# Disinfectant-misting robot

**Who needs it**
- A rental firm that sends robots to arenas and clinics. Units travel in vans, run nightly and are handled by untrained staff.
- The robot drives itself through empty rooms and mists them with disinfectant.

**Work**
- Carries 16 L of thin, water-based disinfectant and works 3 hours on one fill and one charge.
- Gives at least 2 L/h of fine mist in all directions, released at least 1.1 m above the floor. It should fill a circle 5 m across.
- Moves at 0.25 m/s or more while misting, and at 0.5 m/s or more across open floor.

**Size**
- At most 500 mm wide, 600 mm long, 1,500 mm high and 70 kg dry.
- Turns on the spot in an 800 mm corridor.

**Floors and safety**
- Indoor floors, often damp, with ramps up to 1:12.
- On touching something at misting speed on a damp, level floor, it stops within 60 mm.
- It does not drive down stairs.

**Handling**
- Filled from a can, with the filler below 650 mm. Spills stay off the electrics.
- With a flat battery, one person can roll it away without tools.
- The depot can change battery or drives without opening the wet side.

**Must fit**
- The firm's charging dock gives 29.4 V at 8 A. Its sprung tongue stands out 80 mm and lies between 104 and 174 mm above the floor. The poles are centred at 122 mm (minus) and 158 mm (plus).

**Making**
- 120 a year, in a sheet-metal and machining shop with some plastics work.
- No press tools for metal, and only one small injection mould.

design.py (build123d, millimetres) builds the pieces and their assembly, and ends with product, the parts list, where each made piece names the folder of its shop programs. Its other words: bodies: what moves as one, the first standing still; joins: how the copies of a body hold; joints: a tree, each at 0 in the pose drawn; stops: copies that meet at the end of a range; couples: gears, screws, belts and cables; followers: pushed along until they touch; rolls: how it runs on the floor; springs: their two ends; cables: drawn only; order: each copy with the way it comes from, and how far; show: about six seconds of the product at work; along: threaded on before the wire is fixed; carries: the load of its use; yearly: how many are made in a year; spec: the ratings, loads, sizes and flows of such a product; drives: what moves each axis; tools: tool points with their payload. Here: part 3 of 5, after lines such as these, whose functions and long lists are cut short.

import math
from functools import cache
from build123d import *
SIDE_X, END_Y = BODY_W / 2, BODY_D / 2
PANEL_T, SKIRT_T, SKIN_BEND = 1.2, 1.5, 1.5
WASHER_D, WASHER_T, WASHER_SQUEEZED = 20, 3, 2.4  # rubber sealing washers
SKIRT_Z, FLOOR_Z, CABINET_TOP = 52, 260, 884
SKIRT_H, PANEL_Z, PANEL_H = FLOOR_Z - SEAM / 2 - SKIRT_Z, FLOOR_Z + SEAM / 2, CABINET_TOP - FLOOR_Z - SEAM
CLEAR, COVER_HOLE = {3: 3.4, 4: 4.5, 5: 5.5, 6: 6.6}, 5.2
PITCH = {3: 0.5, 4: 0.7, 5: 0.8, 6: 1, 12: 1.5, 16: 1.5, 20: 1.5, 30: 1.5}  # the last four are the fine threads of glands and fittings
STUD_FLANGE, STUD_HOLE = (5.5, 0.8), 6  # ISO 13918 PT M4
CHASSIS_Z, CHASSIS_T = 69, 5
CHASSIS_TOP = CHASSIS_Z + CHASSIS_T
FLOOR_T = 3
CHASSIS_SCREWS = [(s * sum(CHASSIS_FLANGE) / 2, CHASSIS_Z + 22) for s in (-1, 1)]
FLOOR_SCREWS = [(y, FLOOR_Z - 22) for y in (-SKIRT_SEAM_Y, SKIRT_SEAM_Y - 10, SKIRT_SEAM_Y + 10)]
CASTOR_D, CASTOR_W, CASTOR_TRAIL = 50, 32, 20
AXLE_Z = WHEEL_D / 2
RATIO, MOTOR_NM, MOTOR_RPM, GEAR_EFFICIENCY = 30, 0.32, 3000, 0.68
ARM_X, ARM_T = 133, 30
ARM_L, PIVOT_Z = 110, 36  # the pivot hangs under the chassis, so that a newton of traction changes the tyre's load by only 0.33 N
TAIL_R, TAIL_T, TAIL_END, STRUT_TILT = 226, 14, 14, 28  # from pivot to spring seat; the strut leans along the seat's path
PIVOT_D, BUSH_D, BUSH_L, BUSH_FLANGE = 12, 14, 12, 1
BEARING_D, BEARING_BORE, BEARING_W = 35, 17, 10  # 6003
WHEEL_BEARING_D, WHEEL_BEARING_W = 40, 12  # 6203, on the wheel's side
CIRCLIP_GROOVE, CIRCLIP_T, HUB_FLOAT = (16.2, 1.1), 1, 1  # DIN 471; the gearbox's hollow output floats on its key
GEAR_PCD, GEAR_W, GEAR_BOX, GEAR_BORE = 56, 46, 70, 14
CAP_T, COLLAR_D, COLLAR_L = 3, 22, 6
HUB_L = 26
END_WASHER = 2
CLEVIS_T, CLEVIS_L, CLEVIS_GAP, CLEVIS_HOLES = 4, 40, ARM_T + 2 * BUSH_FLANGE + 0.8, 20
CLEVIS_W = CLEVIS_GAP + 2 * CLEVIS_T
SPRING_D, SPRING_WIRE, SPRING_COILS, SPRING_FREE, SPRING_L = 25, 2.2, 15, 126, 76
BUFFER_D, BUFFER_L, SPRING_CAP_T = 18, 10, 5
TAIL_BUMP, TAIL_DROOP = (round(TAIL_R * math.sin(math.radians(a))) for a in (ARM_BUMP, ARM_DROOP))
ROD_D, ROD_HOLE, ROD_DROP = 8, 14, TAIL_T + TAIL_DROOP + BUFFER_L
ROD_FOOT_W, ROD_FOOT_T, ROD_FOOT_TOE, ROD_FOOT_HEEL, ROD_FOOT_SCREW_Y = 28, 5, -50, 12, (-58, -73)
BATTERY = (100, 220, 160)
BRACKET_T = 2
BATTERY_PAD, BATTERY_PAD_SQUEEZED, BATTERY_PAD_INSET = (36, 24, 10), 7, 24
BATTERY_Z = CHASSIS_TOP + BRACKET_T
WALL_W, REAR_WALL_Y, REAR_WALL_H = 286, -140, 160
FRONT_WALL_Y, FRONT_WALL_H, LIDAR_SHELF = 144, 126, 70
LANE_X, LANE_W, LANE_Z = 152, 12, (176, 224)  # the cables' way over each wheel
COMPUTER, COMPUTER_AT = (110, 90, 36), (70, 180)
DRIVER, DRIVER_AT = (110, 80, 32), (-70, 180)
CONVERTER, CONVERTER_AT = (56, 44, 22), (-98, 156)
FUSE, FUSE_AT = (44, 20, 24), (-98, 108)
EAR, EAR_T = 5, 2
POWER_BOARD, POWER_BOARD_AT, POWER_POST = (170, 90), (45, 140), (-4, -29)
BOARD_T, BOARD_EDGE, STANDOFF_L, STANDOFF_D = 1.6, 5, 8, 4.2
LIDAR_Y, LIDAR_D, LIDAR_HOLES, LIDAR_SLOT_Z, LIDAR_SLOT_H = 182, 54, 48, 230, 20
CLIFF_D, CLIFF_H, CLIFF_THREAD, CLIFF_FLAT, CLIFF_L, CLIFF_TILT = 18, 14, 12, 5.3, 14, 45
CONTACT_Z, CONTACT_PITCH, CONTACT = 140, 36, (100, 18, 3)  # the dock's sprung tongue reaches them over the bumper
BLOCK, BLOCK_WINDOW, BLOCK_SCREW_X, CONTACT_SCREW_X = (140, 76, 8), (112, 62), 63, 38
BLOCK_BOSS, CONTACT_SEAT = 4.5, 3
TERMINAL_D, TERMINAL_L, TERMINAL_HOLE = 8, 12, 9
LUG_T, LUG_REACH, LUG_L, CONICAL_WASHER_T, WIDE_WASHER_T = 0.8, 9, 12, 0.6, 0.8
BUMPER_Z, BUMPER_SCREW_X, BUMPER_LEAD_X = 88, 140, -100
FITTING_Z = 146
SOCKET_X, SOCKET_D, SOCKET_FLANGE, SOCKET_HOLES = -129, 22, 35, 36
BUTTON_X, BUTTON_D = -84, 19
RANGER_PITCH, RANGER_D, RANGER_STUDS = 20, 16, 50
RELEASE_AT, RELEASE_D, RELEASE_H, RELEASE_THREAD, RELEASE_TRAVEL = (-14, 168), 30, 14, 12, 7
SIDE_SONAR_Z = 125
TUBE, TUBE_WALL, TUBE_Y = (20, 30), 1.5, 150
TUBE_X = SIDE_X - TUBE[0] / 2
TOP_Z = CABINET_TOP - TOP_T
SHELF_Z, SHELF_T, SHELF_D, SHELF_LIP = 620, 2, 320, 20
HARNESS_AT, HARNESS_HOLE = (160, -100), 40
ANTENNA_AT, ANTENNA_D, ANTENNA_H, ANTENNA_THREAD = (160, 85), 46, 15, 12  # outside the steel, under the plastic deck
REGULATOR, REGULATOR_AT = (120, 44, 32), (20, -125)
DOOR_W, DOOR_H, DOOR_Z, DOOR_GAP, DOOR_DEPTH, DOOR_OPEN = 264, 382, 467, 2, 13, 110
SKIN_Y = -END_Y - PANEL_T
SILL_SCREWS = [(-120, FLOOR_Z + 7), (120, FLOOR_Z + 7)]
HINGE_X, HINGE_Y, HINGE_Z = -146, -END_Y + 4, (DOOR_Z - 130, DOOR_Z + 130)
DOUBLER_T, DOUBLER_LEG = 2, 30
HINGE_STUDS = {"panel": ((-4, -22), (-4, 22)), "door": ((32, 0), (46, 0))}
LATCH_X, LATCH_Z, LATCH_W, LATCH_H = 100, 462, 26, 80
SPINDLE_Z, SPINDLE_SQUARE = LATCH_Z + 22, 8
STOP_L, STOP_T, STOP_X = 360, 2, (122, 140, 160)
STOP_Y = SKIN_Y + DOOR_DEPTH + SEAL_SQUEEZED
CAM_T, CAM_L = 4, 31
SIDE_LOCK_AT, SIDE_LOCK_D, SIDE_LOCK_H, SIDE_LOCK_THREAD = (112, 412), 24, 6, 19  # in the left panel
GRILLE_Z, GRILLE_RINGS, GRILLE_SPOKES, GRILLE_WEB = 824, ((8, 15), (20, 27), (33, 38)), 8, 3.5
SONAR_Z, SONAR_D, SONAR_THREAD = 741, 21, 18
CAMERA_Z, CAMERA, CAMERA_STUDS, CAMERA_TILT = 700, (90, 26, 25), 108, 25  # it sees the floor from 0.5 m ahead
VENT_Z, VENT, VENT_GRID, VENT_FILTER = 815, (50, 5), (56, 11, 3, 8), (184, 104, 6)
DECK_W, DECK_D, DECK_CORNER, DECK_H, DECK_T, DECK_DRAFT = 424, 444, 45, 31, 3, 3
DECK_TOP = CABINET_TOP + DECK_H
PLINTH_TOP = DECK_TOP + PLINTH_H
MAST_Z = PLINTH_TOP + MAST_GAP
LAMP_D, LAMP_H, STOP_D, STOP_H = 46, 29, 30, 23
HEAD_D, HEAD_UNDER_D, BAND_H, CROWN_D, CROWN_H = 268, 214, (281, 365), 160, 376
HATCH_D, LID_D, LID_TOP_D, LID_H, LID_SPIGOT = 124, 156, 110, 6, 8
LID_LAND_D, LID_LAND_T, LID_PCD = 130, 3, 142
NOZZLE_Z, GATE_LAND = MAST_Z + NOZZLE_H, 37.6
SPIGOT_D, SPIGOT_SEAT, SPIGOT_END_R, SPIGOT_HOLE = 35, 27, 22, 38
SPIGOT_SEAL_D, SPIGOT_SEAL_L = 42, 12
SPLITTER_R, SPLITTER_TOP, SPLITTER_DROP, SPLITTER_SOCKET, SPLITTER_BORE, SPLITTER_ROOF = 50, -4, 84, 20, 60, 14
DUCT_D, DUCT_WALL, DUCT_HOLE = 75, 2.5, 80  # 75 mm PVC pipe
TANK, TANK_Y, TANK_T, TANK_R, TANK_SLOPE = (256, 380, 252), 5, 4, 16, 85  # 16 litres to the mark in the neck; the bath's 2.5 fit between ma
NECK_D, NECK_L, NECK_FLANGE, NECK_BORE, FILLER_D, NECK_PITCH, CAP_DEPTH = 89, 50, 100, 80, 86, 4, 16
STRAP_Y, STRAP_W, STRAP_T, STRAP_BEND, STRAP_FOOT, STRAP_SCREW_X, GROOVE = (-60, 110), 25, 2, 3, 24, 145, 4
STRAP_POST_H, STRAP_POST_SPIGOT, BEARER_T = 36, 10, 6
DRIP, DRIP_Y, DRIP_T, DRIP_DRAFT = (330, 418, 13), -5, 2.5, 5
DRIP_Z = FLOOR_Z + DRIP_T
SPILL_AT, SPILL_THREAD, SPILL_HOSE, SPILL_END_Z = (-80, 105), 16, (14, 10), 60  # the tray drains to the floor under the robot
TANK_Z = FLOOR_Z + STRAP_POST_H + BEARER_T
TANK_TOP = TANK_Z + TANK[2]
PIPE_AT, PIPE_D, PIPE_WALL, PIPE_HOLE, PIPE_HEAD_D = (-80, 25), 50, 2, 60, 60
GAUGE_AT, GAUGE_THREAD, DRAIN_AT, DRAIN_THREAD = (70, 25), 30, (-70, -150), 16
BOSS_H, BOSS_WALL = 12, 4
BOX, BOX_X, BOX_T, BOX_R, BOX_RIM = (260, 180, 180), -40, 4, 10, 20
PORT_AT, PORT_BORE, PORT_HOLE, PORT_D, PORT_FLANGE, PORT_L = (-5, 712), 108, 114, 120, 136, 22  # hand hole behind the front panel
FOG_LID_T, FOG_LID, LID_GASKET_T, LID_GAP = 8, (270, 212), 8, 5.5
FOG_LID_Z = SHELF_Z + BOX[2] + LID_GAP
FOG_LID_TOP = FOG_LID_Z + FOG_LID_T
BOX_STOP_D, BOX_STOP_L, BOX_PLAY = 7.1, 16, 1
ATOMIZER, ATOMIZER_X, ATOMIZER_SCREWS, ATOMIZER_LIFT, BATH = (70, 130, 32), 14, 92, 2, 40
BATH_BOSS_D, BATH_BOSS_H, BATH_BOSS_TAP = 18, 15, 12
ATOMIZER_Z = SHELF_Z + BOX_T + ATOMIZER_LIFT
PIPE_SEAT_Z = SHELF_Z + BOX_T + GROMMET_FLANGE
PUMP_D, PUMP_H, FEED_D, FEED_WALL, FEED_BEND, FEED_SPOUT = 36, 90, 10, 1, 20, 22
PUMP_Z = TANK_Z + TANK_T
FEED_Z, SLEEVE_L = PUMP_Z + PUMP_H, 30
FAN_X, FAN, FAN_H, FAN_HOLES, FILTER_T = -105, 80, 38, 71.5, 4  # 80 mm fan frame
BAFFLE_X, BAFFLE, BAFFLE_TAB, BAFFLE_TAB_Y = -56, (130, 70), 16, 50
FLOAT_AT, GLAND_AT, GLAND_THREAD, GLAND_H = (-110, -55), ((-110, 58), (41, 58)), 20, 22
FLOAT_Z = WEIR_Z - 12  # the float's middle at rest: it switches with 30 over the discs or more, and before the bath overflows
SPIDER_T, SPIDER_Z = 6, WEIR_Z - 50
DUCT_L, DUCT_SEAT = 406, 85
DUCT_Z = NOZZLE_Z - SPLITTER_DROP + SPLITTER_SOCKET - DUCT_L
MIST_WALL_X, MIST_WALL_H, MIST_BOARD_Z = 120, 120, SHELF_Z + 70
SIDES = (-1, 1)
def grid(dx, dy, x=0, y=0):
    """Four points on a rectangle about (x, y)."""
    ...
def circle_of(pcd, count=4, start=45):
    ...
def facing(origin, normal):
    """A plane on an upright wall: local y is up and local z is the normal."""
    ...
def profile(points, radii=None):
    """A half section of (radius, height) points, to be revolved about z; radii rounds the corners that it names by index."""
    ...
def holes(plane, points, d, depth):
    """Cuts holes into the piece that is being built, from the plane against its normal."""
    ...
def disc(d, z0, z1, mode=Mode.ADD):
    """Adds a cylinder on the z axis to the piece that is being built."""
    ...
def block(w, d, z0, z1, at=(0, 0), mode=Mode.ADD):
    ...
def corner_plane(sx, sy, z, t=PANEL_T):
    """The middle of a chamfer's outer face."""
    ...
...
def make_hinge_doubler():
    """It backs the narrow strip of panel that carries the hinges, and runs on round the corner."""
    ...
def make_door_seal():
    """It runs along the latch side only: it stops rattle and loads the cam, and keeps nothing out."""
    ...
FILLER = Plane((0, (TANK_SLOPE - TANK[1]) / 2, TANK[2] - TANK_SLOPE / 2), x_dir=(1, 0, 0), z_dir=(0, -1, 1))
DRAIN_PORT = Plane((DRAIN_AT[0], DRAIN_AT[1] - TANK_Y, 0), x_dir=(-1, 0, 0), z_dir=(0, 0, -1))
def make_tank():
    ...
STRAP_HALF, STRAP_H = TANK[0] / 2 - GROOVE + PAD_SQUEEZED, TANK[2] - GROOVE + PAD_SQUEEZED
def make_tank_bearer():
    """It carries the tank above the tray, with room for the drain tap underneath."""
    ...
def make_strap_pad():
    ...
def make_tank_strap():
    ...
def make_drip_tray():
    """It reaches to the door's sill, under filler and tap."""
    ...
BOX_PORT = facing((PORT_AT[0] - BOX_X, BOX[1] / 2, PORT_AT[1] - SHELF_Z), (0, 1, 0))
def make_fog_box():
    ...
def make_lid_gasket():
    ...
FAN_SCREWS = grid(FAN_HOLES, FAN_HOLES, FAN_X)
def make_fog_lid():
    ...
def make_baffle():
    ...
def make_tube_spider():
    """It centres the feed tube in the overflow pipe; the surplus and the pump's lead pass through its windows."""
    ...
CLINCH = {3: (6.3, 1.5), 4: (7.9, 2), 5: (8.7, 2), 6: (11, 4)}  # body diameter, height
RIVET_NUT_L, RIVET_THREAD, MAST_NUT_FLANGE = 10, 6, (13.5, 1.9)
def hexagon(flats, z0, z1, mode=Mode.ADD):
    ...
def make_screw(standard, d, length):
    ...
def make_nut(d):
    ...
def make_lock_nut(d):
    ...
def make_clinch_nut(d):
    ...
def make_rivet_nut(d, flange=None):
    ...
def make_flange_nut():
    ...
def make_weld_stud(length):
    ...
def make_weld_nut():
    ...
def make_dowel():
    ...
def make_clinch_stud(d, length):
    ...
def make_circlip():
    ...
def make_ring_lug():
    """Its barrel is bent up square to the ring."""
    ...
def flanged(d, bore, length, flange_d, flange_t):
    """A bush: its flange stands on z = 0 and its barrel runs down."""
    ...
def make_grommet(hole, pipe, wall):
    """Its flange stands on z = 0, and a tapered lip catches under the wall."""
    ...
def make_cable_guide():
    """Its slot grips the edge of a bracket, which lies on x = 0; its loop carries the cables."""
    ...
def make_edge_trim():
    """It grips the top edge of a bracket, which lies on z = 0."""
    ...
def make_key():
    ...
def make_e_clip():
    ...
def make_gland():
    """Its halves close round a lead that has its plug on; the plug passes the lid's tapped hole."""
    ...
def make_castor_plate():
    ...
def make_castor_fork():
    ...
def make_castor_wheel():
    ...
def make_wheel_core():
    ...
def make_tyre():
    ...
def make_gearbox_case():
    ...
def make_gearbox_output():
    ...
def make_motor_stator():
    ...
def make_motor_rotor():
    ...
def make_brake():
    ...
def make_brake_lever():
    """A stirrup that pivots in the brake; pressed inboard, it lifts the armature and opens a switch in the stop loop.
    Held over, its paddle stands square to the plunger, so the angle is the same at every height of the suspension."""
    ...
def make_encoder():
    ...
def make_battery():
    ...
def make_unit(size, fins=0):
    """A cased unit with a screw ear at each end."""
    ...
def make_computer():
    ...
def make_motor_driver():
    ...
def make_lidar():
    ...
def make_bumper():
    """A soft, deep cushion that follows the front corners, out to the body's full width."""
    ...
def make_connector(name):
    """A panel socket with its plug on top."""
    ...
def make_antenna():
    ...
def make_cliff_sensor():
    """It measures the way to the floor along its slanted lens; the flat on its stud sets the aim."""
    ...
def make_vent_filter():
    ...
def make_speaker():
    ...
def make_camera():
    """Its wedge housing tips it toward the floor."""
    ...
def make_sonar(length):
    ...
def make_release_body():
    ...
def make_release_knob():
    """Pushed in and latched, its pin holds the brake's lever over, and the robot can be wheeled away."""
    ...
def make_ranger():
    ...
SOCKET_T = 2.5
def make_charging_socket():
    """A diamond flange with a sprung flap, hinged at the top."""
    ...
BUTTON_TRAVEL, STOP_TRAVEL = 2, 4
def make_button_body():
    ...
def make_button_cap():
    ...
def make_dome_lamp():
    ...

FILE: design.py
def make_stop_body():
    with BuildPart() as body:
        disc(22, -45, 0)
        disc(STOP_D + 6, 0, 3)
        disc(STOP_D - 6, 3, 9)
        disc(14, -1 - STOP_TRAVEL, 9, Mode.SUBTRACT)
    return body.part


def make_stop_knob():
    with BuildPart() as knob:
        revolve(profile([(0, -1), (7, -1), (7, 13), (STOP_D / 2, 13), (STOP_D / 2, STOP_H - 2), (0, STOP_H)], {4: 4}), Axis.Z)
    return knob.part


SPINDLE_Y, CAM_Z, CLAMP_SCREW_Y = SPINDLE_Z - LATCH_Z, SKIN_Y - STOP_Y - STOP_T, -18


def make_latch_body():
    with BuildPart() as body:
        with BuildSketch():
            SlotOverall(LATCH_H, LATCH_W, rotation=90)
        extrude(amount=2.5)
        fillet(body.edges().group_by(Axis.Z)[-1], 1.5)
        with BuildSketch():
            SlotOverall(LATCH_H - 6.4, LATCH_W - 6.4, rotation=90)
        extrude(amount=-10)
        holes(Plane.XY.offset(2.5), [(0, SPINDLE_Y)], 12.1, 12.5)
        holes(Plane.XY.offset(-1), [(0, CLAMP_SCREW_Y)], 4, 9)
    return body.part


def make_latch_handle():
    with BuildPart() as handle:
        with BuildSketch(Plane.XY.offset(2.55)):
            SlotOverall(LATCH_H - 14, LATCH_W - 11, rotation=90)
        extrude(amount=3)
        fillet(handle.edges().group_by(Axis.Z)[-1], 1.5)
        with Locations((0, SPINDLE_Y)):
            disc(12, CAM_Z, 3)
            disc(15, -12, -10.05)
            block(SPINDLE_SQUARE, SPINDLE_SQUARE, CAM_Z - CAM_T + 0.2, CAM_Z)
            disc(5, CAM_Z - CAM_T, CAM_Z + 9, Mode.SUBTRACT)
    return handle.part


def make_latch_cam():
    """The ramps along its tongue draw the door onto its seal."""
    with BuildPart() as cam:
        with BuildSketch(Plane.YZ):
            Polygon((-10, 0), (10, 0), (10, 1), (4, CAM_T), (-4, CAM_T), (-10, 1), align=None)
        extrude(amount=CAM_L)
        disc(20, 0, CAM_T)
        block(SPINDLE_SQUARE + 0.2, SPINDLE_SQUARE + 0.2, 0, CAM_T, mode=Mode.SUBTRACT)
    return cam.part


def make_latch_clamp():
    with BuildPart() as clamp:
        block(LATCH_W + 2, 26, -12, -PANEL_T, (0, CLAMP_SCREW_Y))
        block(LATCH_W - 2, 26, -10.3, 0, (0, CLAMP_SCREW_Y), Mode.SUBTRACT)
        holes(Plane.XY, [(0, CLAMP_SCREW_Y)], CLEAR[4], 12)
    return clamp.part


SIDE_CAM_Z = -PANEL_T - TUBE[0]  # the lock's cam turns in behind the front upright


def make_lock_body():
    with BuildPart() as body:
        disc(SIDE_LOCK_D, 0, SIDE_LOCK_H)
        chamfer(body.edges().sort_by(Axis.Z)[-1], 2)
        disc(SIDE_LOCK_THREAD, SIDE_CAM_Z + 0.2, 0)
        disc(12.1, SIDE_CAM_Z, 0, Mode.SUBTRACT)
        disc(15.1, 0, SIDE_LOCK_H, Mode.SUBTRACT)
    return body.part


def make_lock_plug():
    with BuildPart() as plug:
        disc(15, 0.05, SIDE_LOCK_H)
        disc(12, SIDE_CAM_Z, SIDE_LOCK_H)
        block(SPINDLE_SQUARE, SPINDLE_SQUARE, SIDE_CAM_Z - CAM_T + 0.2, SIDE_CAM_Z)
        disc(5, SIDE_CAM_Z - CAM_T, SIDE_CAM_Z + 9, Mode.SUBTRACT)
        block(2, 8, -SIDE_LOCK_H, SIDE_LOCK_H, mode=Mode.SUBTRACT)
    return plug.part


# Concealed hinge about z

LEAF_Y, LEAF_T, NECK_R, ARM_ANGLE = -END_Y - HINGE_Y, 2, (19, 22), DOOR_OPEN + 12.4


def make_hinge_leaf():
    """It lies on the doubler; the strip beside its window stops the neck."""
    with BuildPart() as leaf:
        block(22, LEAF_T, -29, 29, (-1, LEAF_Y + DOUBLER_T + LEAF_T / 2))
        disc(7, -16, 16)
        block(12, 12, -9.1, 9.1, (1, 0), Mode.SUBTRACT)
        disc(3.5, -16, 16)
        holes(Plane.XZ.offset(-LEAF_Y - DOUBLER_T), HINGE_STUDS["panel"], CLEAR[4], LEAF_T)
    return leaf.part


def make_hinge_neck():
    with BuildPart() as neck:
        with BuildSketch():
            Circle(NECK_R[1])
            Circle(NECK_R[0], mode=Mode.SUBTRACT)
            Polygon((0, LEAF_Y), (40, LEAF_Y), (40, 40), (0, 40), Vector(40, 0).rotate(Axis.Z, ARM_ANGLE), (0, 0), align=None, mode=Mode.INTERSECT)
            Rectangle(NECK_R[1] - 0.5, 3, rotation=ARM_ANGLE, align=(Align.MIN, Align.CENTER))
            Circle(3.5)
            Circle(1.8, mode=Mode.SUBTRACT)
            with Locations((NECK_R[0] + 1, LEAF_Y)):
                Rectangle(33, LEAF_T, align=(Align.MIN, Align.MIN))
        extrude(amount=9, both=True)
        holes(Plane.XZ.offset(-LEAF_Y), HINGE_STUDS["door"], STUD_HOLE, LEAF_T)
    return neck.part


# Wetted units

def weld_neck(hole, bore, d, flange, length, wall):
    """A threaded neck whose flange is spin-welded to a moulding."""
    with BuildPart() as neck:
        disc(hole - 0.1, -wall, 0)
        disc(flange, 0, 3)
        disc(d, 3, length)
        disc(bore, -wall, length, Mode.SUBTRACT)
    return neck.part


def screw_cap(d, length):
    """For a neck of that diameter and length."""
    with BuildPart() as cap:
        disc(d + 7, length - CAP_DEPTH, length + 3)
        with PolarLocations(d / 2 + 5, 18):
            disc(5, length - CAP_DEPTH, length + 3, Mode.SUBTRACT)
        disc(d, length - CAP_DEPTH, length, Mode.SUBTRACT)
    return cap.part


def make_filler_neck():
    """The liquid reaches the tongue at its foot at 16 litres."""
    with BuildPart() as neck:
        add(weld_neck(FILLER_D, NECK_BORE, NECK_D, NECK_FLANGE, NECK_L, TANK_T))
        block(16, 6, -TANK_T, 2 - TANK_T, (0, 1.5 - NECK_BORE / 2))
    return neck.part


def make_tank_boss(d):
    """A tapped socket whose flange is spin-welded to the tank."""
    with BuildPart() as boss:
        disc(d + 2 * BOSS_WALL - 0.1, -TANK_T, BOSS_H)
        disc(d + 2 * BOSS_WALL + 10, 0, 3)
        disc(d, -TANK_T, BOSS_H, Mode.SUBTRACT)
    return boss.part


TAP_RUN, TAP_L = Plane((0, 0, 9), x_dir=(0, 0, 1), z_dir=(0, -1, 0)), 54  # the outlet runs back toward the door
TAP_PLUG = Plane(TAP_RUN.from_local_coords((0, 0, 32)), x_dir=(0, 0, 1), z_dir=(-1, 0, 0))


def make_drain_tap():
    """It hangs under the tank's floor; a hose is pushed onto its tail to empty the tank."""
    with BuildPart() as tap:
        disc(DRAIN_THREAD, -BOSS_H - TANK_T, 17)
        hexagon(22, 0, 2)
        with Locations(TAP_RUN):
            disc(13, 0, TAP_L - 13)
            disc(17, TAP_L - 31, TAP_L - 13)
            disc(10.5, 0, TAP_L)
            disc(8, 0, TAP_L, Mode.SUBTRACT)
        disc(9, -BOSS_H - TANK_T, 13.5, Mode.SUBTRACT)
        with Locations(TAP_PLUG):
            disc(12.1, -6, 10, Mode.SUBTRACT)
    return tap.part


def make_tap_lever():
    with BuildPart() as lever:
        with Locations(TAP_PLUG):
            disc(12, -5.9, 14)
            block(22, 6, 14, 24)
        with Locations(TAP_PLUG.origin):
            disc(8, -7, 7, Mode.SUBTRACT)
    return lever.part


SPILL_NECK, SPILL_TAIL = 12, 18


def make_tray_drain():
    with BuildPart() as drain:
        disc(SPILL_THREAD + 8, 0, 1.5)
        disc(SPILL_THREAD, -SPILL_NECK, 0)
        disc(SPILL_HOSE[1] + 0.5, -SPILL_NECK - SPILL_TAIL, 0)
        chamfer(drain.edges().sort_by(Axis.Z)[0], LEAD_IN)
        disc(8, -SPILL_NECK - SPILL_TAIL, 1.5, Mode.SUBTRACT)
    return drain.part


def make_tank_gauge():
    reach = TANK[2] + BOSS_H - TANK_T - 8
    with BuildPart() as gauge:
        hexagon(36, 0, 10)
        disc(GAUGE_THREAD, -BOSS_H - TANK_T, 0)
        disc(8, -reach, 0)
        disc(26, 8 - reach, 34 - reach)
    return gauge.part


def make_bath_float():
    reach = FOG_LID_Z - FLOAT_Z + 14
    with BuildPart() as switch:
        disc(12, 0, FOG_LID_T + 4)
        hexagon(17, -5, 0)
        disc(8, -reach, 0)
        disc(24, 3 - reach, 25 - reach)
    return switch.part


def make_pump():
    with BuildPart() as pump:
        revolve(profile([(0, 0), (PUMP_D / 2, 0), (PUMP_D / 2, PUMP_H - 26), (FEED_D / 2, PUMP_H - 18), (FEED_D / 2, PUMP_H), (0, PUMP_H)]), Axis.Z)
        disc(FEED_D - 2, 3, PUMP_H, Mode.SUBTRACT)
        block(PUMP_D, 8, 3, 11, mode=Mode.SUBTRACT)
        block(8, PUMP_D, 3, 11, mode=Mode.SUBTRACT)
    return pump.part


def make_bath_boss():
    """A blind socket that is spin-welded to the bath's floor, which stays whole."""
    with BuildPart() as boss:
        disc(BATH_BOSS_D, 0, 3)
        hexagon(BATH_BOSS_D - 4, 0, BATH_BOSS_H)
        holes(Plane.XY.offset(BATH_BOSS_H), [(0, 0)], 5, BATH_BOSS_TAP)
    return boss.part


def make_atomizer():
    with BuildPart() as atomizer:
        with BuildSketch():
            RectangleRounded(*ATOMIZER[:2], 12)
        extrude(amount=ATOMIZER[2])
        discs = [(s * 16, y) for s in SIDES for y in (-40, 0, 40)]
        holes(Plane.XY.offset(ATOMIZER[2]), discs, 25, 1)
        holes(Plane.XY.offset(ATOMIZER[2]), discs, 18, 3)
        with BuildSketch(Plane.XY.offset(BATH_BOSS_H - ATOMIZER_LIFT)):
            SlotCenterToCenter(ATOMIZER_SCREWS, BATH_BOSS_D - 2)
            with GridLocations(ATOMIZER_SCREWS, 0, 2, 1):
                Circle(CLEAR[5] / 2, mode=Mode.SUBTRACT)
        extrude(amount=EAR_T)
    return atomizer.part


def fan_square(height):
    with BuildPart() as frame:
        with BuildSketch():
            RectangleRounded(FAN, FAN, 4)
            Circle(FAN / 2 - 2, mode=Mode.SUBTRACT)
        extrude(amount=height)
        holes(Plane.XY.offset(height), grid(FAN_HOLES, FAN_HOLES), CLEAR[4], height)
    return frame.part


def make_fan_frame():
    with BuildPart() as frame:
        add(fan_square(FAN_H))
        block(FAN, 4, 0, 3)
        block(4, FAN, 0, 3)
        disc(34, 0, 3)
        disc(26, 3, FAN_H - 10)
    return frame.part

def make_fan_impeller():
    with BuildPart() as impeller:
        with Locations((0, 0, FAN_H / 2 + 1)), PolarLocations(25, 7):
            Box(22, 20, 1.5, rotation=(50, 0, 0))
        disc(34, 3.2, FAN_H - 4)
        disc(26.1, 3.2, FAN_H - 9.9, Mode.SUBTRACT)
    return impeller.part


def make_fan_filter():
    with BuildPart() as guard:
        add(fan_square(FILTER_T))
        with GridLocations(9, 0, 7, 1):
            block(1.5, FAN - 2, FILTER_T - 2, FILTER_T)
    return guard.part


# Where things stand

def level(z, way=1):
    """A level plane that looks up (1) or down (-1)."""
    return lambda points: [Pos(x, y, z) * Rot(0, 90 - 90 * way, 0) for x, y in points]


def on(plane, way=1):
    """Places on a plane, looking along its normal (1) or against it (-1)."""
    return lambda points: [plane.location * Pos(x, y, 0) * Rot(0, 90 - 90 * way, 0) for x, y in points]


def on_sides(x, points, way=1):
    return [facing((s * x, y, z), (way * s, 0, 0)).location for s in SIDES for y, z in points]


def on_axles(z, way=1, points=((0, 0),)):
    return [place for axle in AXLES for place in on(axle.offset(z), way)(points)]


def on_struts(z, way=1):
    return [Pos(s * ARM_X, 0, 0) * place for s in SIDES for place in on(STRUT.offset(z), way)([(0, 0)])]


AXLES = [Plane((s * ARM_X, 0, AXLE_Z), x_dir=(0, s, 0), z_dir=(s, 0, 0)) for s in SIDES]
PIVOTS = [facing((s * ARM_X, ARM_L, PIVOT_Z), (s, 0, 0)) for s in SIDES]
REAR_WALL = facing((0, REAR_WALL_Y, 0), (0, -1, 0))
FRONT_WALL = facing((0, FRONT_WALL_Y, 0), (0, 1, 0))
MIST_WALL = facing((MIST_WALL_X, 0, MIST_BOARD_Z), (1, 0, 0))
BOARD_LIFT = STANDOFF_L - BRACKET_T
POWER_PLANE = Plane(FRONT_WALL.location * Pos(*POWER_BOARD_AT, BOARD_LIFT))
MIST_PLANE = MIST_WALL.offset(BOARD_LIFT)
REAR_SKIRT = facing((0, -END_Y - SKIRT_T, FITTING_Z), (0, -1, 0))
FRONT_SKIRT = facing((0, END_Y, 0), (0, 1, 0))
DOCK = facing((0, END_Y, CONTACT_Z), (0, 1, 0))
REAR_INSIDE = facing((0, -END_Y, 0), (0, -1, 0))
LATCH = facing((LATCH_X, SKIN_Y, LATCH_Z), (0, -1, 0))
SONARS = [corner_plane(sx, sy, SONAR_Z) for sy in SIDES for sx in SIDES]
TANK_AT = Pos(0, TANK_Y, TANK_Z)
CAMERA_POINTS = [(s * CAMERA_STUDS / 2, CAMERA_Z) for s in SIDES]
RANGER_POINTS = [(s * RANGER_STUDS / 2, FITTING_Z) for s in SIDES]
SOCKET_SCREWS = [(SOCKET_X + s * SOCKET_HOLES / 2, 0) for s in SIDES]
PANEL_SCREWS = [(s * TUBE_Y + y, FLOOR_Z + z) for s in SIDES for y, z in UPRIGHT_HOLES]
LIDAR_SCREWS, LIDAR_Z = grid(LIDAR_HOLES, LIDAR_HOLES, 0, LIDAR_Y), CHASSIS_TOP + FRONT_WALL_H
DRAIN, GAUGE, HAND_HOLE = TANK_AT * DRAIN_PORT.location, Pos(*GAUGE_AT, TANK_TOP), Pos(BOX_X, 0, SHELF_Z) * BOX_PORT.location
PADS = [Pos(0, y, TANK_Z) * place for y in STRAP_Y
        for place in (Pos(0, 0, STRAP_H) * Rot(0, 180, 0), *[Pos(s * STRAP_HALF, 0, STRAP_H / 2) * Rot(0, -90 * s, 0) for s in SIDES])]
GUIDES = [Pos(x, y, LANE_Z[0]) * Rot(0, 0, 180 * (x < 0)) for y in (REAR_WALL_Y + BRACKET_T / 2, FRONT_WALL_Y - BRACKET_T / 2) for x in (-WALL_W / 2, WALL_W / 2)]
BATTERY_PADS = [facing((0, s * BAY_Y, BATTERY_Z + BATTERY_PAD_INSET), (0, -s, 0)).location for s in (1, -1)] + level(CHASSIS_TOP + BAY_H, -1)(
    [(0, s * (BATTERY[1] / 2 - BATTERY_PAD_INSET)) for s in SIDES])
LUG_SEAT = DOCK.offset(CONTACT_SEAT - TERMINAL_L)
SIDE_LOCK = Plane((-SIDE_X - PANEL_T, *SIDE_LOCK_AT), x_dir=(0, 1, 0), z_dir=(-1, 0, 0))
CAMS = [LATCH.location * Pos(0, SPINDLE_Y, CAM_Z - CAM_T), SIDE_LOCK.offset(SIDE_CAM_Z - CAM_T).location]
ORIGIN = [(0, 0)]

if __name__ == "__main__":
    def each(part, *places):
        return [place * part for group in places for place in group]

    def screws(standard, d, length, *places):
        return each(make_screw(standard, d, length), *places)

    chassis_top, chassis_under, shelf, shelf_under = level(CHASSIS_TOP), level(CHASSIS_Z, -1), level(SHELF_Z), level(SHELF_Z - SHELF_T, -1)
    floor_under = level(FLOOR_Z - FLOOR_T, -1)
    axles = on_axles(0)
    nut_m4, washer_m5, end_washer = make_flange_nut(), sleeve(10, 5.3, 1), sleeve(22, CLEAR[6], END_WASHER)
    clinch = {d: make_clinch_nut(d) for d in CLINCH}
    hinges = [Pos(HINGE_X, HINGE_Y, z) for z in HINGE_Z]
    assembly = Compound(children=[
        Pos(0, 0, CHASSIS_Z) * make_chassis_plate(),  # Chassis plate-1
        *each(make_castor_plate(), level(0)(CASTORS)),  # Castor plate
        *each(make_castor_fork(), level(0)(CASTORS)),  # Castor fork
        *each(make_castor_wheel(), [Pos(x, y - CASTOR_TRAIL, CASTOR_D / 2) * Rot(0, 90, 0) for x, y in CASTORS]),  # Castor wheel
        *screws("ISO7380", 5, 8, level(CHASSIS_Z - 3, -1)(CASTOR_SCREWS)),  # Castor screw
        *each(make_base_post(), chassis_top(POSTS)),  # Base post
        *screws("ISO4762", 6, 16, chassis_under(POSTS), level(FLOOR_Z)(POSTS)),  # Post screw
        *each(make_dowel(), level(CHASSIS_TOP, -1)(DOWELS)),  # Clevis dowel
        *each(make_clevis(), chassis_under([(s * ARM_X, ARM_L) for s in SIDES])),  # Clevis
        *each(clinch[6], level(CHASSIS_Z - CLEVIS_T, -1)(CLEVIS_SCREWS)),  # Clevis nut
        *screws("ISO4762", 6, 14, chassis_top(CLEVIS_SCREWS)),  # Clevis screw
        Plane.YZ.offset(-ARM_X).location * Pos(0, AXLE_Z) * Rot(0, 0, -STRUT_TILT) * make_left_arm(),  # Left arm-1
        Plane.YZ.offset(ARM_X).location * Pos(0, AXLE_Z) * Rot(0, 0, -STRUT_TILT) * make_right_arm(),  # Right arm-1
        *each(flanged(BUSH_D + 0.04, PIVOT_D + 0.06, BUSH_L - BUSH_FLANGE, 20, BUSH_FLANGE), *[on(p.offset(s * ARM_T / 2), s)(ORIGIN) for p in PIVOTS for s in SIDES]),  # Pivot bush
        *each(make_pivot_pin(), [p.offset(-CLEVIS_W / 2).location for p in PIVOTS]),  # Pivot pin
        *each(make_e_clip(), [p.offset(PIN_GROOVE[0] + 0.1 - CLEVIS_W / 2).location * Rot(0, 0, 90) for p in PIVOTS]),  # Pivot clip
        *each(make_rod_foot(), chassis_top([(s * ARM_X, 0) for s in SIDES])),  # Rod foot
        *screws("ISO4762", 5, 10, chassis_under(ROD_FOOT_SCREWS)),  # Foot screw
        *screws("ISO7380", 5, 16, on_struts(-ROD_DROP - ROD_FOOT_T, -1)),  # Strut screw
        *each(make_spring_rod(), on_struts(-ROD_DROP)),  # Spring rod
        *each(sleeve(BUFFER_D, ROD_D - 0.3, BUFFER_L), on_struts(-ROD_DROP), on_struts(TAIL_BUMP)),  # Buffer
        *each(make_spring(), on_struts(0)),  # Spring
        *each(make_spring_cap(), on_struts(SPRING_L)),  # Spring cap
        *screws("ISO4762", 5, 16, on_struts(SPRING_L + SPRING_CAP_T)),  # Rod screw
        *each(sleeve(22.8, BEARING_BORE, BEARING_W), on_axles(BEARING_Z[0])),  # Bearing inner ring
        *each(sleeve(BEARING_D, 22.9, BEARING_W), on_axles(BEARING_Z[0])),  # Bearing outer ring
        *each(sleeve(24.4, BEARING_BORE, WHEEL_BEARING_W), on_axles(BEARING_Z[1])),  # Wheel bearing inner ring
        *each(sleeve(WHEEL_BEARING_D, 24.5, WHEEL_BEARING_W), on_axles(BEARING_Z[1])),  # Wheel bearing outer ring
        *each(make_inner_spacer(), on_axles(BEARING_Z[0] + BEARING_W)),  # Inner spacer
        *each(make_outer_spacer(), on_axles(BEARING_Z[0] + BEARING_W)),  # Outer spacer
        *each(make_wheel_shaft(), axles),  # Wheel shaft
        *each(make_circlip(), on_axles(BEARING_Z[0] - CIRCLIP_T)),  # Shaft circlip
        *each(make_key(), [axle * keyway(d, z).location for axle in axles for d, z in KEYS]),  # Key
        *each(make_bearing_cap(), on_axles(ARM_T / 2)),  # Bearing cap
        *screws("ISO4762", 5, 45, on_axles(ARM_T / 2 + CAP_T, 1, circle_of(GEAR_PCD))),  # Gearbox screw
        *each(make_gearbox_case(), axles),  # Gearbox case
        *each(make_gearbox_output(), axles),  # Gearbox output
        *each(make_motor_stator(), axles),  # Motor stator
        *each(make_motor_rotor(), axles),  # Motor rotor
        *each(make_brake(), axles),  # Brake
        *each(make_brake_lever(), axles),  # Brake lever
        *each(make_encoder(), axles),  # Encoder
        *each(make_wheel_core(), axles),  # Wheel core
        *each(make_tyre(), axles),  # Tyre
        *each(end_washer, on_axles(HUB_Z + HUB_L)),  # Shaft washer
        *screws("ISO4762", 6, 12, on_axles(HUB_Z + HUB_L + END_WASHER)),  # Shaft screw
        Pos(0, 0, CHASSIS_TOP) * make_battery_tray(),  # Battery tray-1
        Pos(0, 0, BATTERY_Z) * make_battery(),  # Battery-1
        Pos(0, 0, CHASSIS_TOP) * make_battery_bar(),  # Battery bar-1
        *each(make_battery_pad(), BATTERY_PADS),  # Battery pad
        *screws("ISO7380", 4, 8, level(CHASSIS_TOP + BRACKET_T)(BAR_SCREWS)),  # Bar screw
        *each(make_clinch_stud(4, 15), level(BATTERY_Z, -1)(TRAY_STUDS)),  # Tray stud
        *each(nut_m4, chassis_under(TRAY_STUDS)),  # Tray nut
        Pos(0, REAR_WALL_Y, CHASSIS_TOP) * make_rear_bracket(),  # Rear bracket-1
        Pos(0, FRONT_WALL_Y, CHASSIS_TOP) * Rot(0, 0, 180) * make_front_bracket(),  # Front bracket-1
        Pos(MIST_WALL_X, 0, SHELF_Z) * Rot(0, 0, 90) * make_mist_bracket(),  # Mist bracket-1
        *screws("ISO7380", 4, 8, level(CHASSIS_TOP + BRACKET_T)(SOLE_SCREWS), level(SHELF_Z + BRACKET_T)(MIST_SOLE_SCREWS)),  # Bracket screw
        *each(make_cable_guide(), GUIDES),  # Cable guide
        Pos(0, REAR_WALL_Y + BRACKET_T / 2, CHASSIS_TOP + REAR_WALL_H) * make_edge_trim(),  # Edge trim-1
        *each(clinch[3], on(REAR_WALL.offset(-BRACKET_T), -1)(REAR_UNIT_SCREWS), on(FRONT_WALL.offset(-BRACKET_T), -1)(FRONT_UNIT_SCREWS)),  # Bracket nut
        *each(clinch[3], level(LIDAR_Z - BRACKET_T, -1)(LIDAR_SCREWS)),  # Lidar nut
        *each(make_computer(), on(REAR_WALL)([COMPUTER_AT])),  # Computer
        *each(make_motor_driver(), on(REAR_WALL)([DRIVER_AT])),  # Motor driver
        *each(make_unit(CONVERTER, 6), on(FRONT_WALL)([CONVERTER_AT])),  # Converter
        *each(make_unit(FUSE), on(FRONT_WALL)([FUSE_AT])),  # Main fuse
        Pos(0, LIDAR_Y, LIDAR_Z) * make_lidar(),  # Lidar-1
        *screws("ISO7045", 3, 6, on(REAR_WALL.offset(EAR_T))(REAR_UNIT_SCREWS), on(FRONT_WALL.offset(EAR_T))(FRONT_UNIT_SCREWS)),  # Unit screw
        *screws("ISO7045", 3, 6, level(LIDAR_Z + EAR_T)(LIDAR_SCREWS)),  # Lidar screw
        *each(make_cliff_sensor(), [p.location for p in REAR_CLIFFS + FRONT_CLIFFS]),  # Cliff sensor
        *each(make_nut(CLIFF_THREAD), *[on(p.offset(-t), -1)(ORIGIN) for planes, t in ((REAR_CLIFFS, CHASSIS_T), (FRONT_CLIFFS, SKIRT_T)) for p in planes]),  # Cliff nut
        POWER_PLANE.location * make_power_board(),  # Power board-1
        MIST_PLANE.location * make_mist_board(),  # Mist board-1
        *each(sleeve(STANDOFF_D, 3, STANDOFF_L), on(POWER_PLANE.offset(-STANDOFF_L))(POWER_HOLES), on(MIST_PLANE.offset(-STANDOFF_L))(MIST_HOLES)),  # Standoff
        *screws("ISO7045", 3, 6, on(POWER_PLANE.offset(BOARD_T))(POWER_HOLES), on(MIST_PLANE.offset(BOARD_T))(MIST_HOLES)),  # Board screw
        Pos(0, 0, SKIRT_Z) * make_rear_skirt(),  # Rear skirt-1
        Pos(0, 0, SKIRT_Z) * make_front_skirt(),  # Front skirt-1
        *each(make_lidar_window(), on(FRONT_SKIRT, -1)([(0, LIDAR_SLOT_Z)])),  # Lidar window
        *screws("ISO7380", 4, 8, on_sides(SIDE_X + SKIRT_T, CHASSIS_SCREWS + FLOOR_SCREWS)),  # Skirt screw
        *each(make_charging_socket(), on(REAR_SKIRT)([(SOCKET_X, 0)])),  # Charging socket
        *screws("ISO7045", 3, 10, on(REAR_SKIRT.offset(SOCKET_T))(SOCKET_SCREWS)),  # Socket screw
        *each(make_lock_nut(3), on(REAR_SKIRT.offset(-SKIRT_T), -1)(SOCKET_SCREWS), on(DOCK.offset(-BLOCK[2] - WIDE_WASHER_T), -1)(CONTACT_SCREWS)),  # Small nut
        *each(make_button_body(), on(REAR_SKIRT)([(BUTTON_X, 0)])),  # Power button
        *each(make_button_cap(), on(REAR_SKIRT)([(BUTTON_X, 0)])),  # Power button cap
        *each(make_nut(BUTTON_D), on(REAR_SKIRT.offset(-SKIRT_T), -1)([(BUTTON_X, 0)])),  # Button nut
        REAR_SKIRT.location * make_ranger(),  # Ranger-1
        *each(make_weld_nut(), on_sides(SIDE_X, [RELEASE_AT], -1)),  # Release nut
        *each(make_release_body(), on_sides(SIDE_X + SKIRT_T, [RELEASE_AT])),  # Release plunger
        *each(make_release_knob(), on_sides(SIDE_X + SKIRT_T, [RELEASE_AT])),  # Release knob
        *each(make_sonar(10), on_sides(SIDE_X + SKIRT_T, [(0, SIDE_SONAR_Z)])),  # Side sonar
        *each(make_sonar(22), [p.location for p in SONARS]),  # Corner sonar
        *each(make_nut(SONAR_THREAD), [p.offset(-PANEL_T - 4).location for p in SONARS], on_sides(SIDE_X - 4, [(0, SIDE_SONAR_Z)])),  # Sonar nut
        DOCK.location * make_contact_block(),  # Contact block-1
        *each(make_dock_contact(), on(DOCK.offset(CONTACT_SEAT))(CONTACTS)),  # Dock contact
        *screws("ISO10642", 3, 20, on(DOCK.offset(CONTACT_SEAT + CONTACT[2]))(CONTACT_SCREWS)),  # Contact screw
        *each(sleeve(9, 3.2, WIDE_WASHER_T), on(DOCK.offset(-BLOCK[2]), -1)(CONTACT_SCREWS)),  # Contact washer
        *screws("ISO10642", 3, 25, on(DOCK.offset(CONTACT_SEAT + CONTACT[2]))(CONTACTS)),  # Terminal screw
        *each(sleeve(TERMINAL_D, 3.2, TERMINAL_L), on(LUG_SEAT)(CONTACTS)),  # Terminal sleeve
        *each(make_ring_lug(), on(LUG_SEAT, -1)(CONTACTS)),  # Ring lug
        *each(sleeve(7, 3.2, CONICAL_WASHER_T), on(LUG_SEAT.offset(-LUG_T), -1)(CONTACTS)),  # Terminal washer
        *each(make_lock_nut(3), on(LUG_SEAT.offset(-LUG_T - CONICAL_WASHER_T), -1)(CONTACTS)),  # Terminal nut
        *screws("ISO7380", 4, 10, on(DOCK.offset(SKIRT_T))(BLOCK_SCREWS)),  # Block screw
        *each(make_bumper(), on(FRONT_SKIRT.offset(SKIRT_T))([(0, BUMPER_Z)])),  # Bumper
        *screws("ISO7380", 4, 8, on(FRONT_SKIRT, -1)([(s * BUMPER_SCREW_X, BUMPER_Z) for s in SIDES])),  # Bumper screw
        Pos(0, 0, FLOOR_Z) * make_floor_plate(),  # Floor plate-1
        *each(clinch[4], on_sides(SIDE_X - FLOOR_T, FLOOR_SCREWS, -1)),  # Skirt nut
        *each(clinch[5], floor_under(STRAP_SCREWS)),  # Strap nut
        *each(make_upright(), [Pos(x, y, FLOOR_Z) * Rot(0, 0, 180 * (x < 0)) for x, y in grid(2 * TUBE_X, 2 * TUBE_Y)]),  # Upright
        *each(make_rivet_nut(4), on_sides(SIDE_X, PANEL_SCREWS)),  # Upright nut
        *each(make_top_rail(), level(TOP_Z - TUBE[0] / 2)([(s * TUBE_X, 0) for s in SIDES])),  # Top rail
        Pos(0, 0, SHELF_Z) * make_shelf(),  # Shelf-1
        *each(clinch[4], shelf_under(MIST_SOLE_SCREWS)),  # Shelf nut
        *each(clinch[3], shelf_under(REGULATOR_SCREWS)),  # Regulator nut
        *each(sleeve(BOX_STOP_D, 4, BOX_STOP_L), level(SHELF_Z - SHELF_T)(BOX_STOPS)),  # Box stop
        Pos(*REGULATOR_AT, SHELF_Z) * make_unit(REGULATOR, 11),  # Regulator-1
        *screws("ISO7045", 3, 6, level(SHELF_Z + EAR_T)(REGULATOR_SCREWS)),  # Regulator screw
        Pos(*PLUGS["power"], FLOOR_Z) * make_connector("power"),  # Connector-1
        Pos(*PLUGS["signal"], FLOOR_Z) * make_connector("signal"),  # Signal connector-1
        Pos(*PLUGS["antenna"], FLOOR_Z) * make_connector("antenna"),  # Antenna connector-1
        Pos(*PLUGS["usb"], FLOOR_Z) * make_connector("usb"),  # USB connector-1
        *each(make_nut(22), floor_under([PLUGS["power"], PLUGS["usb"]]), level(DECK_TOP - DECK_T, -1)(CONTROLS)),  # Panel nut
        *each(make_nut(16), floor_under([PLUGS["signal"], SPILL_AT])),  # Bulkhead nut
        *each(make_nut(12), floor_under([PLUGS["antenna"]]), level(TOP_Z, -1)([ANTENNA_AT])),  # Antenna nut
        *each(make_grommet(HARNESS_HOLE, HARNESS_HOLE - 6, SHELF_T), shelf([HARNESS_AT])),  # Harness grommet
        Pos(0, DRIP_Y, FLOOR_Z) * make_drip_tray(),  # Drip tray-1
        Pos(*SPILL_AT, DRIP_Z) * make_tray_drain(),  # Tray drain-1
        Pos(*SPILL_AT, SPILL_END_Z) * sleeve(*SPILL_HOSE, DRIP_Z - SPILL_NECK - SPILL_END_Z),  # Drain hose-1
        TANK_AT * make_tank(),  # Tank-1
        TANK_AT * FILLER.location * make_filler_neck(),  # Filler neck-1
        TANK_AT * FILLER.location * screw_cap(NECK_D, NECK_L),  # Filler cap-1
        DRAIN * make_tank_boss(DRAIN_THREAD),  # Drain boss-1
        DRAIN * Pos(0, 0, BOSS_H) * make_drain_tap(),  # Drain tap-1
        DRAIN * Pos(0, 0, BOSS_H) * make_tap_lever(),  # Tap lever-1
        GAUGE * make_tank_boss(GAUGE_THREAD),  # Gauge boss-1
        GAUGE * Pos(0, 0, BOSS_H) * make_tank_gauge(),  # Tank gauge-1
        *each(sleeve(WASHER_D, STRAP_POST_SPIGOT, WASHER_T), level(DRIP_Z)(STRAP_SCREWS)),  # Tray washer
        *each(make_strap_post(), level(FLOOR_Z)(STRAP_SCREWS)),  # Strap post
        *each(make_tank_bearer(), level(TANK_Z - BEARER_T)([(0, y) for y in STRAP_Y])),  # Tank bearer
        *each(make_tank_strap(), level(TANK_Z)([(0, y) for y in STRAP_Y])),  # Tank strap
        *each(make_strap_pad(), PADS),  # Strap pad
        *screws("ISO7380", 5, 50, level(TANK_Z + STRAP_T)(STRAP_SCREWS)),  # Strap screw
        Pos(*PIPE_AT, PUMP_Z) * make_pump(),  # Pump-1
        Pos(*PIPE_AT, FEED_Z - SLEEVE_L / 2) * sleeve(FEED_D + 5, FEED_D - 0.4, SLEEVE_L),  # Pump sleeve-1
        *each(make_grommet(PIPE_HOLE, PIPE_D, TANK_T), level(TANK_TOP)([PIPE_AT]), level(SHELF_Z + BOX_T)([PIPE_AT])),  # Pipe grommet
        Pos(*PIPE_AT, PIPE_SEAT_Z) * make_overflow_pipe(),  # Overflow pipe-1
        Pos(*PIPE_AT, FEED_Z) * Rot(0, 0, -90) * make_feed_tube(),  # Feed tube-1
        Pos(*PIPE_AT, SPIDER_Z) * make_tube_spider(),  # Tube spider-1
        Pos(BOX_X, 0, SHELF_Z) * make_fog_box(),  # Fog box-1
        HAND_HOLE * weld_neck(PORT_HOLE, PORT_BORE, PORT_D, PORT_FLANGE, PORT_L, BOX_T),  # Hand hole neck-1
        HAND_HOLE * screw_cap(PORT_D, PORT_L),  # Hand hole cap-1
        *each(make_bath_boss(), level(SHELF_Z + BOX_T)(ATOMIZER_POINTS)),  # Bath boss
        Pos(ATOMIZER_X, 0, ATOMIZER_Z) * make_atomizer(),  # Atomizer-1
        *screws("ISO4762", 5, 12, level(SHELF_Z + BOX_T + BATH_BOSS_H + EAR_T)(ATOMIZER_POINTS)),  # Atomizer screw
        *each(make_lid_post(), shelf(LID_POSTS)),  # Lid post
        *screws("ISO4762", 5, 12, shelf_under(LID_POSTS)),  # Lid post screw
        Pos(BOX_X, 0, FOG_LID_Z - LID_GASKET_T) * make_lid_gasket(),  # Lid gasket-1
        Pos(BOX_X, 0, FOG_LID_Z) * make_fog_lid(),  # Fog lid-1
        facing((BAFFLE_X - FOG_LID_T / 2, 0, FOG_LID_Z), (1, 0, 0)).location * make_baffle(),  # Baffle-1
        *screws("ISO7380", 5, 20, level(FOG_LID_TOP)(LID_POSTS)),  # Fog lid screw
        Pos(FAN_X, 0, FOG_LID_TOP) * make_fan_frame(),  # Fan frame-1
        Pos(FAN_X, 0, FOG_LID_TOP) * make_fan_impeller(),  # Fan impeller-1
        Pos(FAN_X, 0, FOG_LID_TOP + FAN_H) * make_fan_filter(),  # Fan filter-1
        *screws("ISO4762", 4, 50, level(FOG_LID_TOP + FAN_H + FILTER_T)(FAN_SCREWS)),  # Fan screw
        *each(make_gland(), level(FOG_LID_TOP)(GLAND_AT)),  # Gland
        Pos(*FLOAT_AT, FOG_LID_Z) * make_bath_float(),  # Bath float-1
        Pos(0, 0, FOG_LID_TOP) * make_grommet(DUCT_SEAT, DUCT_D, FOG_LID_T),  # Duct grommet-1
        Pos(0, 0, DUCT_Z) * make_fog_duct(),  # Fog duct-1
        Pos(0, 0, TOP_Z) * make_top_plate(),  # Top plate-1
        *each(clinch[4], level(CABINET_TOP)(RAIL_SCREWS)),  # Top plate nut

        *screws("ISO4762", 4, 10, level(TOP_Z - TUBE_WALL, -1)(RAIL_SCREWS)),  # Top plate screw
        Pos(*ANTENNA_AT, CABINET_TOP) * make_antenna(),  # Antenna-1
        *each(make_mast_spacer(), level(CABINET_TOP)(MAST_SCREWS)),  # Mast spacer
        Pos(0, 0, CABINET_TOP) * make_deck(),  # Deck-1
        Pos(*CONTROLS[0], DECK_TOP) * make_dome_lamp(),  # Dome lamp-1
        Pos(*CONTROLS[1], DECK_TOP) * make_stop_body(),  # Stop switch-1
        Pos(*CONTROLS[1], DECK_TOP) * make_stop_knob(),  # Stop knob-1
        Pos(0, 0, PLINTH_TOP) * make_mast_gasket(),  # Mast gasket-1
        Pos(0, 0, MAST_Z) * make_mast(),  # Mast-1
        *each(make_rivet_nut(5, MAST_NUT_FLANGE), level(MAST_Z, -1)(MAST_SCREWS)),  # Mast nut
        *each(washer_m5, level(TOP_Z, -1)(MAST_SCREWS)),  # Mast washer
        *screws("ISO4762", 5, 80, level(TOP_Z - 1, -1)(MAST_SCREWS)),  # Mast screw
        Pos(0, 0, NOZZLE_Z) * make_splitter(),  # Splitter-1
        *each(sleeve(SPIGOT_SEAL_D + 0.6, SPIGOT_D - 0.8, SPIGOT_SEAL_L), [Pos(0, 0, NOZZLE_Z) * splitter_port(k).offset(-SPLITTER_SEAT).location for k in range(4)]),  # Nozzle seal
        *each(make_nozzle(), [Pos(0, 0, NOZZLE_Z) * Rot(0, 0, 90 * k) * NOZZLE_AT for k in range(4)]),  # Nozzle
        *screws("ISO4762", 4, 25, level(NOZZLE_Z + SPLITTER_TOP)(LOCK_SCREWS)),  # Nozzle screw
        Pos(0, 0, NOZZLE_Z + SPLITTER_TOP) * make_lid_spacer(),  # Lid spacer-1
        Pos(0, 0, MAST_Z + CROWN_H) * make_head_lid(),  # Head lid-1
        Pos(0, 0, MAST_Z + CROWN_H + LID_H - LID_COUNTERBORE[1]) * make_screw("ISO4762", 5, 70),  # Head lid screw-1
        *each(make_rivet_nut(4), level(MAST_Z + CROWN_H)(LID_SCREWS)),  # Crown nut
        *screws("ISO7380", 4, 16, level(MAST_Z + CROWN_H + LID_LAND_T)(LID_SCREWS)),  # Crown screw
        Pos(0, 0, PANEL_Z) * make_rear_panel(),  # Rear panel-1
        Pos(0, 0, PANEL_Z) * make_front_panel(),  # Front panel-1
        facing((-SIDE_X, 0, PANEL_Z), (-1, 0, 0)).location * make_lock_panel(),  # Lock panel-1
        facing((SIDE_X, 0, PANEL_Z), (1, 0, 0)).location * make_side_panel(),  # Side panel-1
        SIDE_LOCK.location * make_lock_body(),  # Lock body-1
        SIDE_LOCK.location * make_lock_plug(),  # Lock plug-1
        *each(make_nut(SIDE_LOCK_THREAD), on(SIDE_LOCK.offset(-PANEL_T), -1)(ORIGIN)),  # Lock nut
        *screws("ISO7380", 4, 12, on_sides(SIDE_X + PANEL_T, PANEL_SCREWS)),  # Panel screw
        *screws("ISO7045", 3, 4, on(REAR_INSIDE.offset(PANEL_T))(SILL_SCREWS)),  # Sill screw
        Pos(0, -END_Y, DOOR_Z) * make_hinge_doubler(),  # Hinge doubler-1
        *each(make_weld_stud(10), on(REAR_INSIDE, -1)(hinge_studs("panel"))),  # Hinge stud
        *each(make_weld_stud(8), on(REAR_INSIDE, -1)(SPEAKER_POINTS + hinge_studs("door") + RANGER_POINTS), on(FRONT_SKIRT, -1)(CAMERA_POINTS)),  # Weld stud
        *each(nut_m4, on(REAR_INSIDE.offset(-DOUBLER_T - LEAF_T), -1)(hinge_studs("panel")), on(REAR_INSIDE.offset(-LEAF_T), -1)(hinge_studs("door"))),  # Hinge nut
        *each(nut_m4, on(REAR_INSIDE.offset(-EAR_T), -1)(SPEAKER_POINTS + RANGER_POINTS), on(FRONT_SKIRT.offset(-EAR_T), -1)(CAMERA_POINTS)),  # Unit nut
        *each(make_speaker(), on(REAR_INSIDE, -1)([(0, GRILLE_Z)])),  # Speaker
        *each(make_camera(), on(FRONT_SKIRT, -1)([(0, CAMERA_Z)])),  # Depth camera
        *each(make_vent_filter(), on(FRONT_SKIRT, -1)([(0, VENT_Z)])),  # Vent filter
        facing((0, SKIN_Y, DOOR_Z), (0, -1, 0)).location * make_door(),  # Door-1
        *each(make_hinge_leaf(), hinges),  # Hinge leaf
        *each(make_hinge_neck(), hinges),  # Hinge neck
        Pos(0, -END_Y, DOOR_Z) * make_door_stop(),  # Door stop-1
        facing((DOOR_W / 2 - 1, STOP_Y, DOOR_Z), (0, -1, 0)).location * make_door_seal(),  # Door seal-1
        LATCH.location * make_latch_body(),  # Latch body-1
        LATCH.location * make_latch_handle(),  # Latch handle-1
        LATCH.location * make_latch_clamp(),  # Latch clamp-1
        *screws("ISO7380", 4, 10, on(LATCH.offset(-12), -1)([(0, CLAMP_SCREW_Y)])),  # Clamp screw
        *each(make_latch_cam(), CAMS),  # Latch cam
        *each(washer_m5, [cam * Pos(0, 0, -1) for cam in CAMS]),  # Cam washer
        *screws("ISO7380", 5, 10, [cam * Pos(0, 0, -1) * Rot(0, 180, 0) for cam in CAMS]),  # Cam screw
    ])


# The product

UP, DOWN, AHEAD, BACK, LEFT, RIGHT = [0, 0, 1], [0, 0, -1], [0, 1, 0], [0, -1, 0], [-1, 0, 0], [1, 0, 0]
HANDS = (("left", 1, -1), ("right", 2, 1))  # name, copy, side
WHITE, GREY, ZINC, STEEL, ALLOY, BLACK = "#f0f0ea paint", "#3c4042 paint", "zinc steel", "stainless steel", "aluminium", "black plastic"
NATURAL, CAST = "#e6e4d8 plastic", "#9a9ea2 paint"
GEARMOTOR = "brushless motor 24 V 100 W 3000 rpm with right-angle gearbox 30:1, lip seals, encoder, and spring brake (5 N m at the output) with hand release and release switch"
CASTOR, WHEEL = "swivel plate castor 50 x 32, 80 kg", "polyurethane drive wheel 150 x 36, keyed bore 17"
FAN_UNIT, HINGE_UNIT, LATCH_UNIT = "axial fan 80 x 38 with brushless motor, 24 V 8 W, IP68", "concealed gooseneck hinge with stop, stainless", "flush swing-handle latch with detent"
STOP_UNIT, BUTTON_UNIT = "emergency stop switch 22 mm, two NC contacts, 24 V 3 A", "ring-lit latching power switch 19 mm, 24 V"
TAP_UNIT = "quarter-turn angle tap M16x1.5 with face seal, swivel and hose tail"
LOCK_UNIT = "quarter-turn key lock M19x1 with detent"
RELEASE_UNIT = "push-and-turn latching plunger M12x1.5 with return spring and long pin"
WHEEL_NM = round(MOTOR_NM * RATIO * GEAR_EFFICIENCY, 1)
PAYLOAD_KG = 16


def c(name, *numbers):
    """Copies by number; two numbers and an Ellipsis give the run between them."""
    return [f"{name}-{k}" for k in (range(numbers[0], numbers[2] + 1) if ... in numbers else numbers or [1])]


def thread(male, d, pitch, start, end):
    return {"male": male, "d": d, "pitch": pitch, "from": list(start), "to": list(end)}


def barrel(d, pitch, z0, z1, male=True):
    return [thread(male, d, pitch, (0, 0, z0), (0, 0, z1))]


def bores(d, points, z0, z1):
    return [thread(False, d, PITCH[d], (*p, z0), (*p, z1)) for p in points]


def made(material, finish, *names):
    return {name: {"folder": name.lower().replace(" ", "_"), "material": material, "finish": finish} for name in names}


def bought(what, finish, grams, threads=None, **more):
    return {"bought": what, "finish": finish, "grams": grams, **({"threads": threads} if threads else {}), **more}


def standard(what, *names):
    return {name: {"bought": what, "finish": STEEL} for name in names}


PIECES = {
    **made("mild steel S235", GREY, "Chassis plate", "Floor plate", "Upright", "Top rail", "Shelf"),
    **made("mild steel S235", ZINC, "Clevis", "Bearing cap", "Rod foot"),
    **made("steel DC01", ZINC, "Battery tray", "Battery bar", "Rear bracket", "Front bracket", "Mist bracket"),
    **made("steel DC01", GREY, "Rear skirt", "Front skirt"),
    **made("steel DC01", WHITE, "Rear panel", "Front panel", "Side panel", "Lock panel", "Door", "Door stop", "Hinge doubler"),
    **made("stainless steel 304", STEEL, "Tank strap"),
    **made("stainless steel 316", STEEL, "Feed tube"),
    **made("aluminium 6061-T6", ALLOY, "Left arm", "Right arm", "Base post", "Lid post", "Mast spacer", "Spring cap", "Strap post", "Tank bearer"),
    **made("aluminium 5052-H32", ALLOY, "Top plate"),
    **made("steel C45", "blackened steel", "Wheel shaft", "Pivot pin"),
    **made("free-cutting steel 11SMnPb30", "blackened steel", "Inner spacer", "Outer spacer"),
    **made("free-cutting steel 11SMnPb30", ZINC, "Spring rod"),
    **made("spring steel", "blackened steel", "Spring"),
    **made("copper", "tin", "Dock contact"),
    **made("acetal (POM)", BLACK, "Contact block", "Lid spacer"),
    **made("FR4", "green", "Power board", "Mist board"),
    **made("ABS", "#1f7048 plastic", "Deck"),
    **made("HDPE", "#f0f0ea plastic", "Mast", "Head lid"),
    **made("HDPE", NATURAL, "Tank", "Fog box", "Drip tray"),
    **made("PP", NATURAL, "Fog lid", "Baffle"),
    **made("PP", "#55595c plastic", "Nozzle"),
    **made("PVC", "#7c8288 plastic", "Fog duct", "Overflow pipe", "Splitter"),
    **made("acrylic", "#2a1416 plastic", "Lidar window"),
    **made("rubber EPDM", "black rubber", "Tube spider"),
    **made("foam", "black foam", "Door seal", "Mast gasket", "Lid gasket", "Strap pad", "Battery pad"),  # closed-cell EPDM
    "Castor plate": bought(CASTOR, ZINC, 130), "Castor fork": bought(CASTOR, ZINC, 110), "Castor wheel": bought(CASTOR, "#34383a plastic", 70),
    "Gearbox case": bought(GEARMOTOR, CAST, 620, bores(5, circle_of(GEAR_PCD), -ARM_T / 2, -ARM_T / 2 - 15)),
    "Gearbox output": bought(GEARMOTOR, "steel", 160), "Motor stator": bought(GEARMOTOR, "black paint", 780), "Motor rotor": bought(GEARMOTOR, "steel", 300),
    "Brake": bought(GEARMOTOR, ZINC, 320), "Brake lever": bought(GEARMOTOR, ZINC, 75), "Encoder": bought(GEARMOTOR, BLACK, 40),
    "Wheel core": bought(WHEEL, ALLOY, 370), "Tyre": bought(WHEEL, "black rubber", 200),
    "Pivot bush": bought("flanged polymer plain bush 12 x 14 x 12", "#45484a plastic", 1, material="acetal (POM)"),
    "Buffer": bought("rubber buffer ring 18 x 8 x 10", "black rubber", 3, material="rubber NR"),
    "Key": bought("parallel key DIN 6885 A 5x5x18", "steel", 3), "Shaft washer": bought("washer DIN 440 M6", ZINC, 5),
    "Shaft circlip": bought("circlip DIN 471 17x1", "blackened steel", 1, material="spring steel", flexible=True),
    "Contact washer": bought("washer DIN 9021 M3", STEEL, 0.3), "Terminal washer": bought("conical spring washer DIN 6796 M3", ZINC, 0.1),
    "Terminal sleeve": bought("brass spacer 8 x 3.2 x 12, tin-plated", "tin", 4, material="brass C360"),
    "Ring lug": bought("right-angle ring terminal M3 for 1.5 mm2", "tin", 1.5, material="copper"),
    "Battery": bought("lithium battery pack 24 V 35 Ah, 70 cells 18650 of 3.5 Ah, 100 x 220 x 160, with protection board that switches the minus leads, thermistor, shrouded plugs, switch lead and separate charge port", "#2458a6 plastic", 4800),
    "Computer": bought("navigation computer 12 V 20 W with inertial sensor, wireless link and audio amplifier", "black paint", 480),
    "Motor driver": bought("two-channel brushless motor driver 24 V, 2 x 10 A, 2 x 20 A peak, with enable and forward-enable inputs", ALLOY, 350),
    "Converter": bought("DC-DC converter 24 V to 12 V 5 A", ALLOY, 110), "Main fuse": bought("fuse 30 A in its holder", BLACK, 35),
    "Regulator": bought("buck-boost converter 18 to 36 V in, 24 V 8 A out, potted", ALLOY, 280),
    "Antenna": bought("puck antenna for Wi-Fi, M12x1 stud", BLACK, 45, barrel(ANTENNA_THREAD, 1, 0, -12)),
    "Cliff sensor": bought("infrared time-of-flight cliff sensor M12x1 with 45 degree head, 5 V, 100 Hz, open collector, on while it sees the floor", BLACK, 12,
                           barrel(CLIFF_THREAD, 1, 0, -CLIFF_L)),
    "Lidar": bought("2D lidar 12 V 2 W, sealed", BLACK, 140), "Depth camera": bought("depth camera in a wedge housing, USB 5 V 2 W", BLACK, 95),
    "Bumper": bought("safety switch edge with two corners, 45 mm overtravel, NC contacts, 24 V", "black rubber", 350, bores(4, [(s * BUMPER_SCREW_X, 0) for s in SIDES], 0, 9)),
    "Charging socket": bought("flanged charging socket with sprung flap, 30 V 10 A", "chrome", 55),
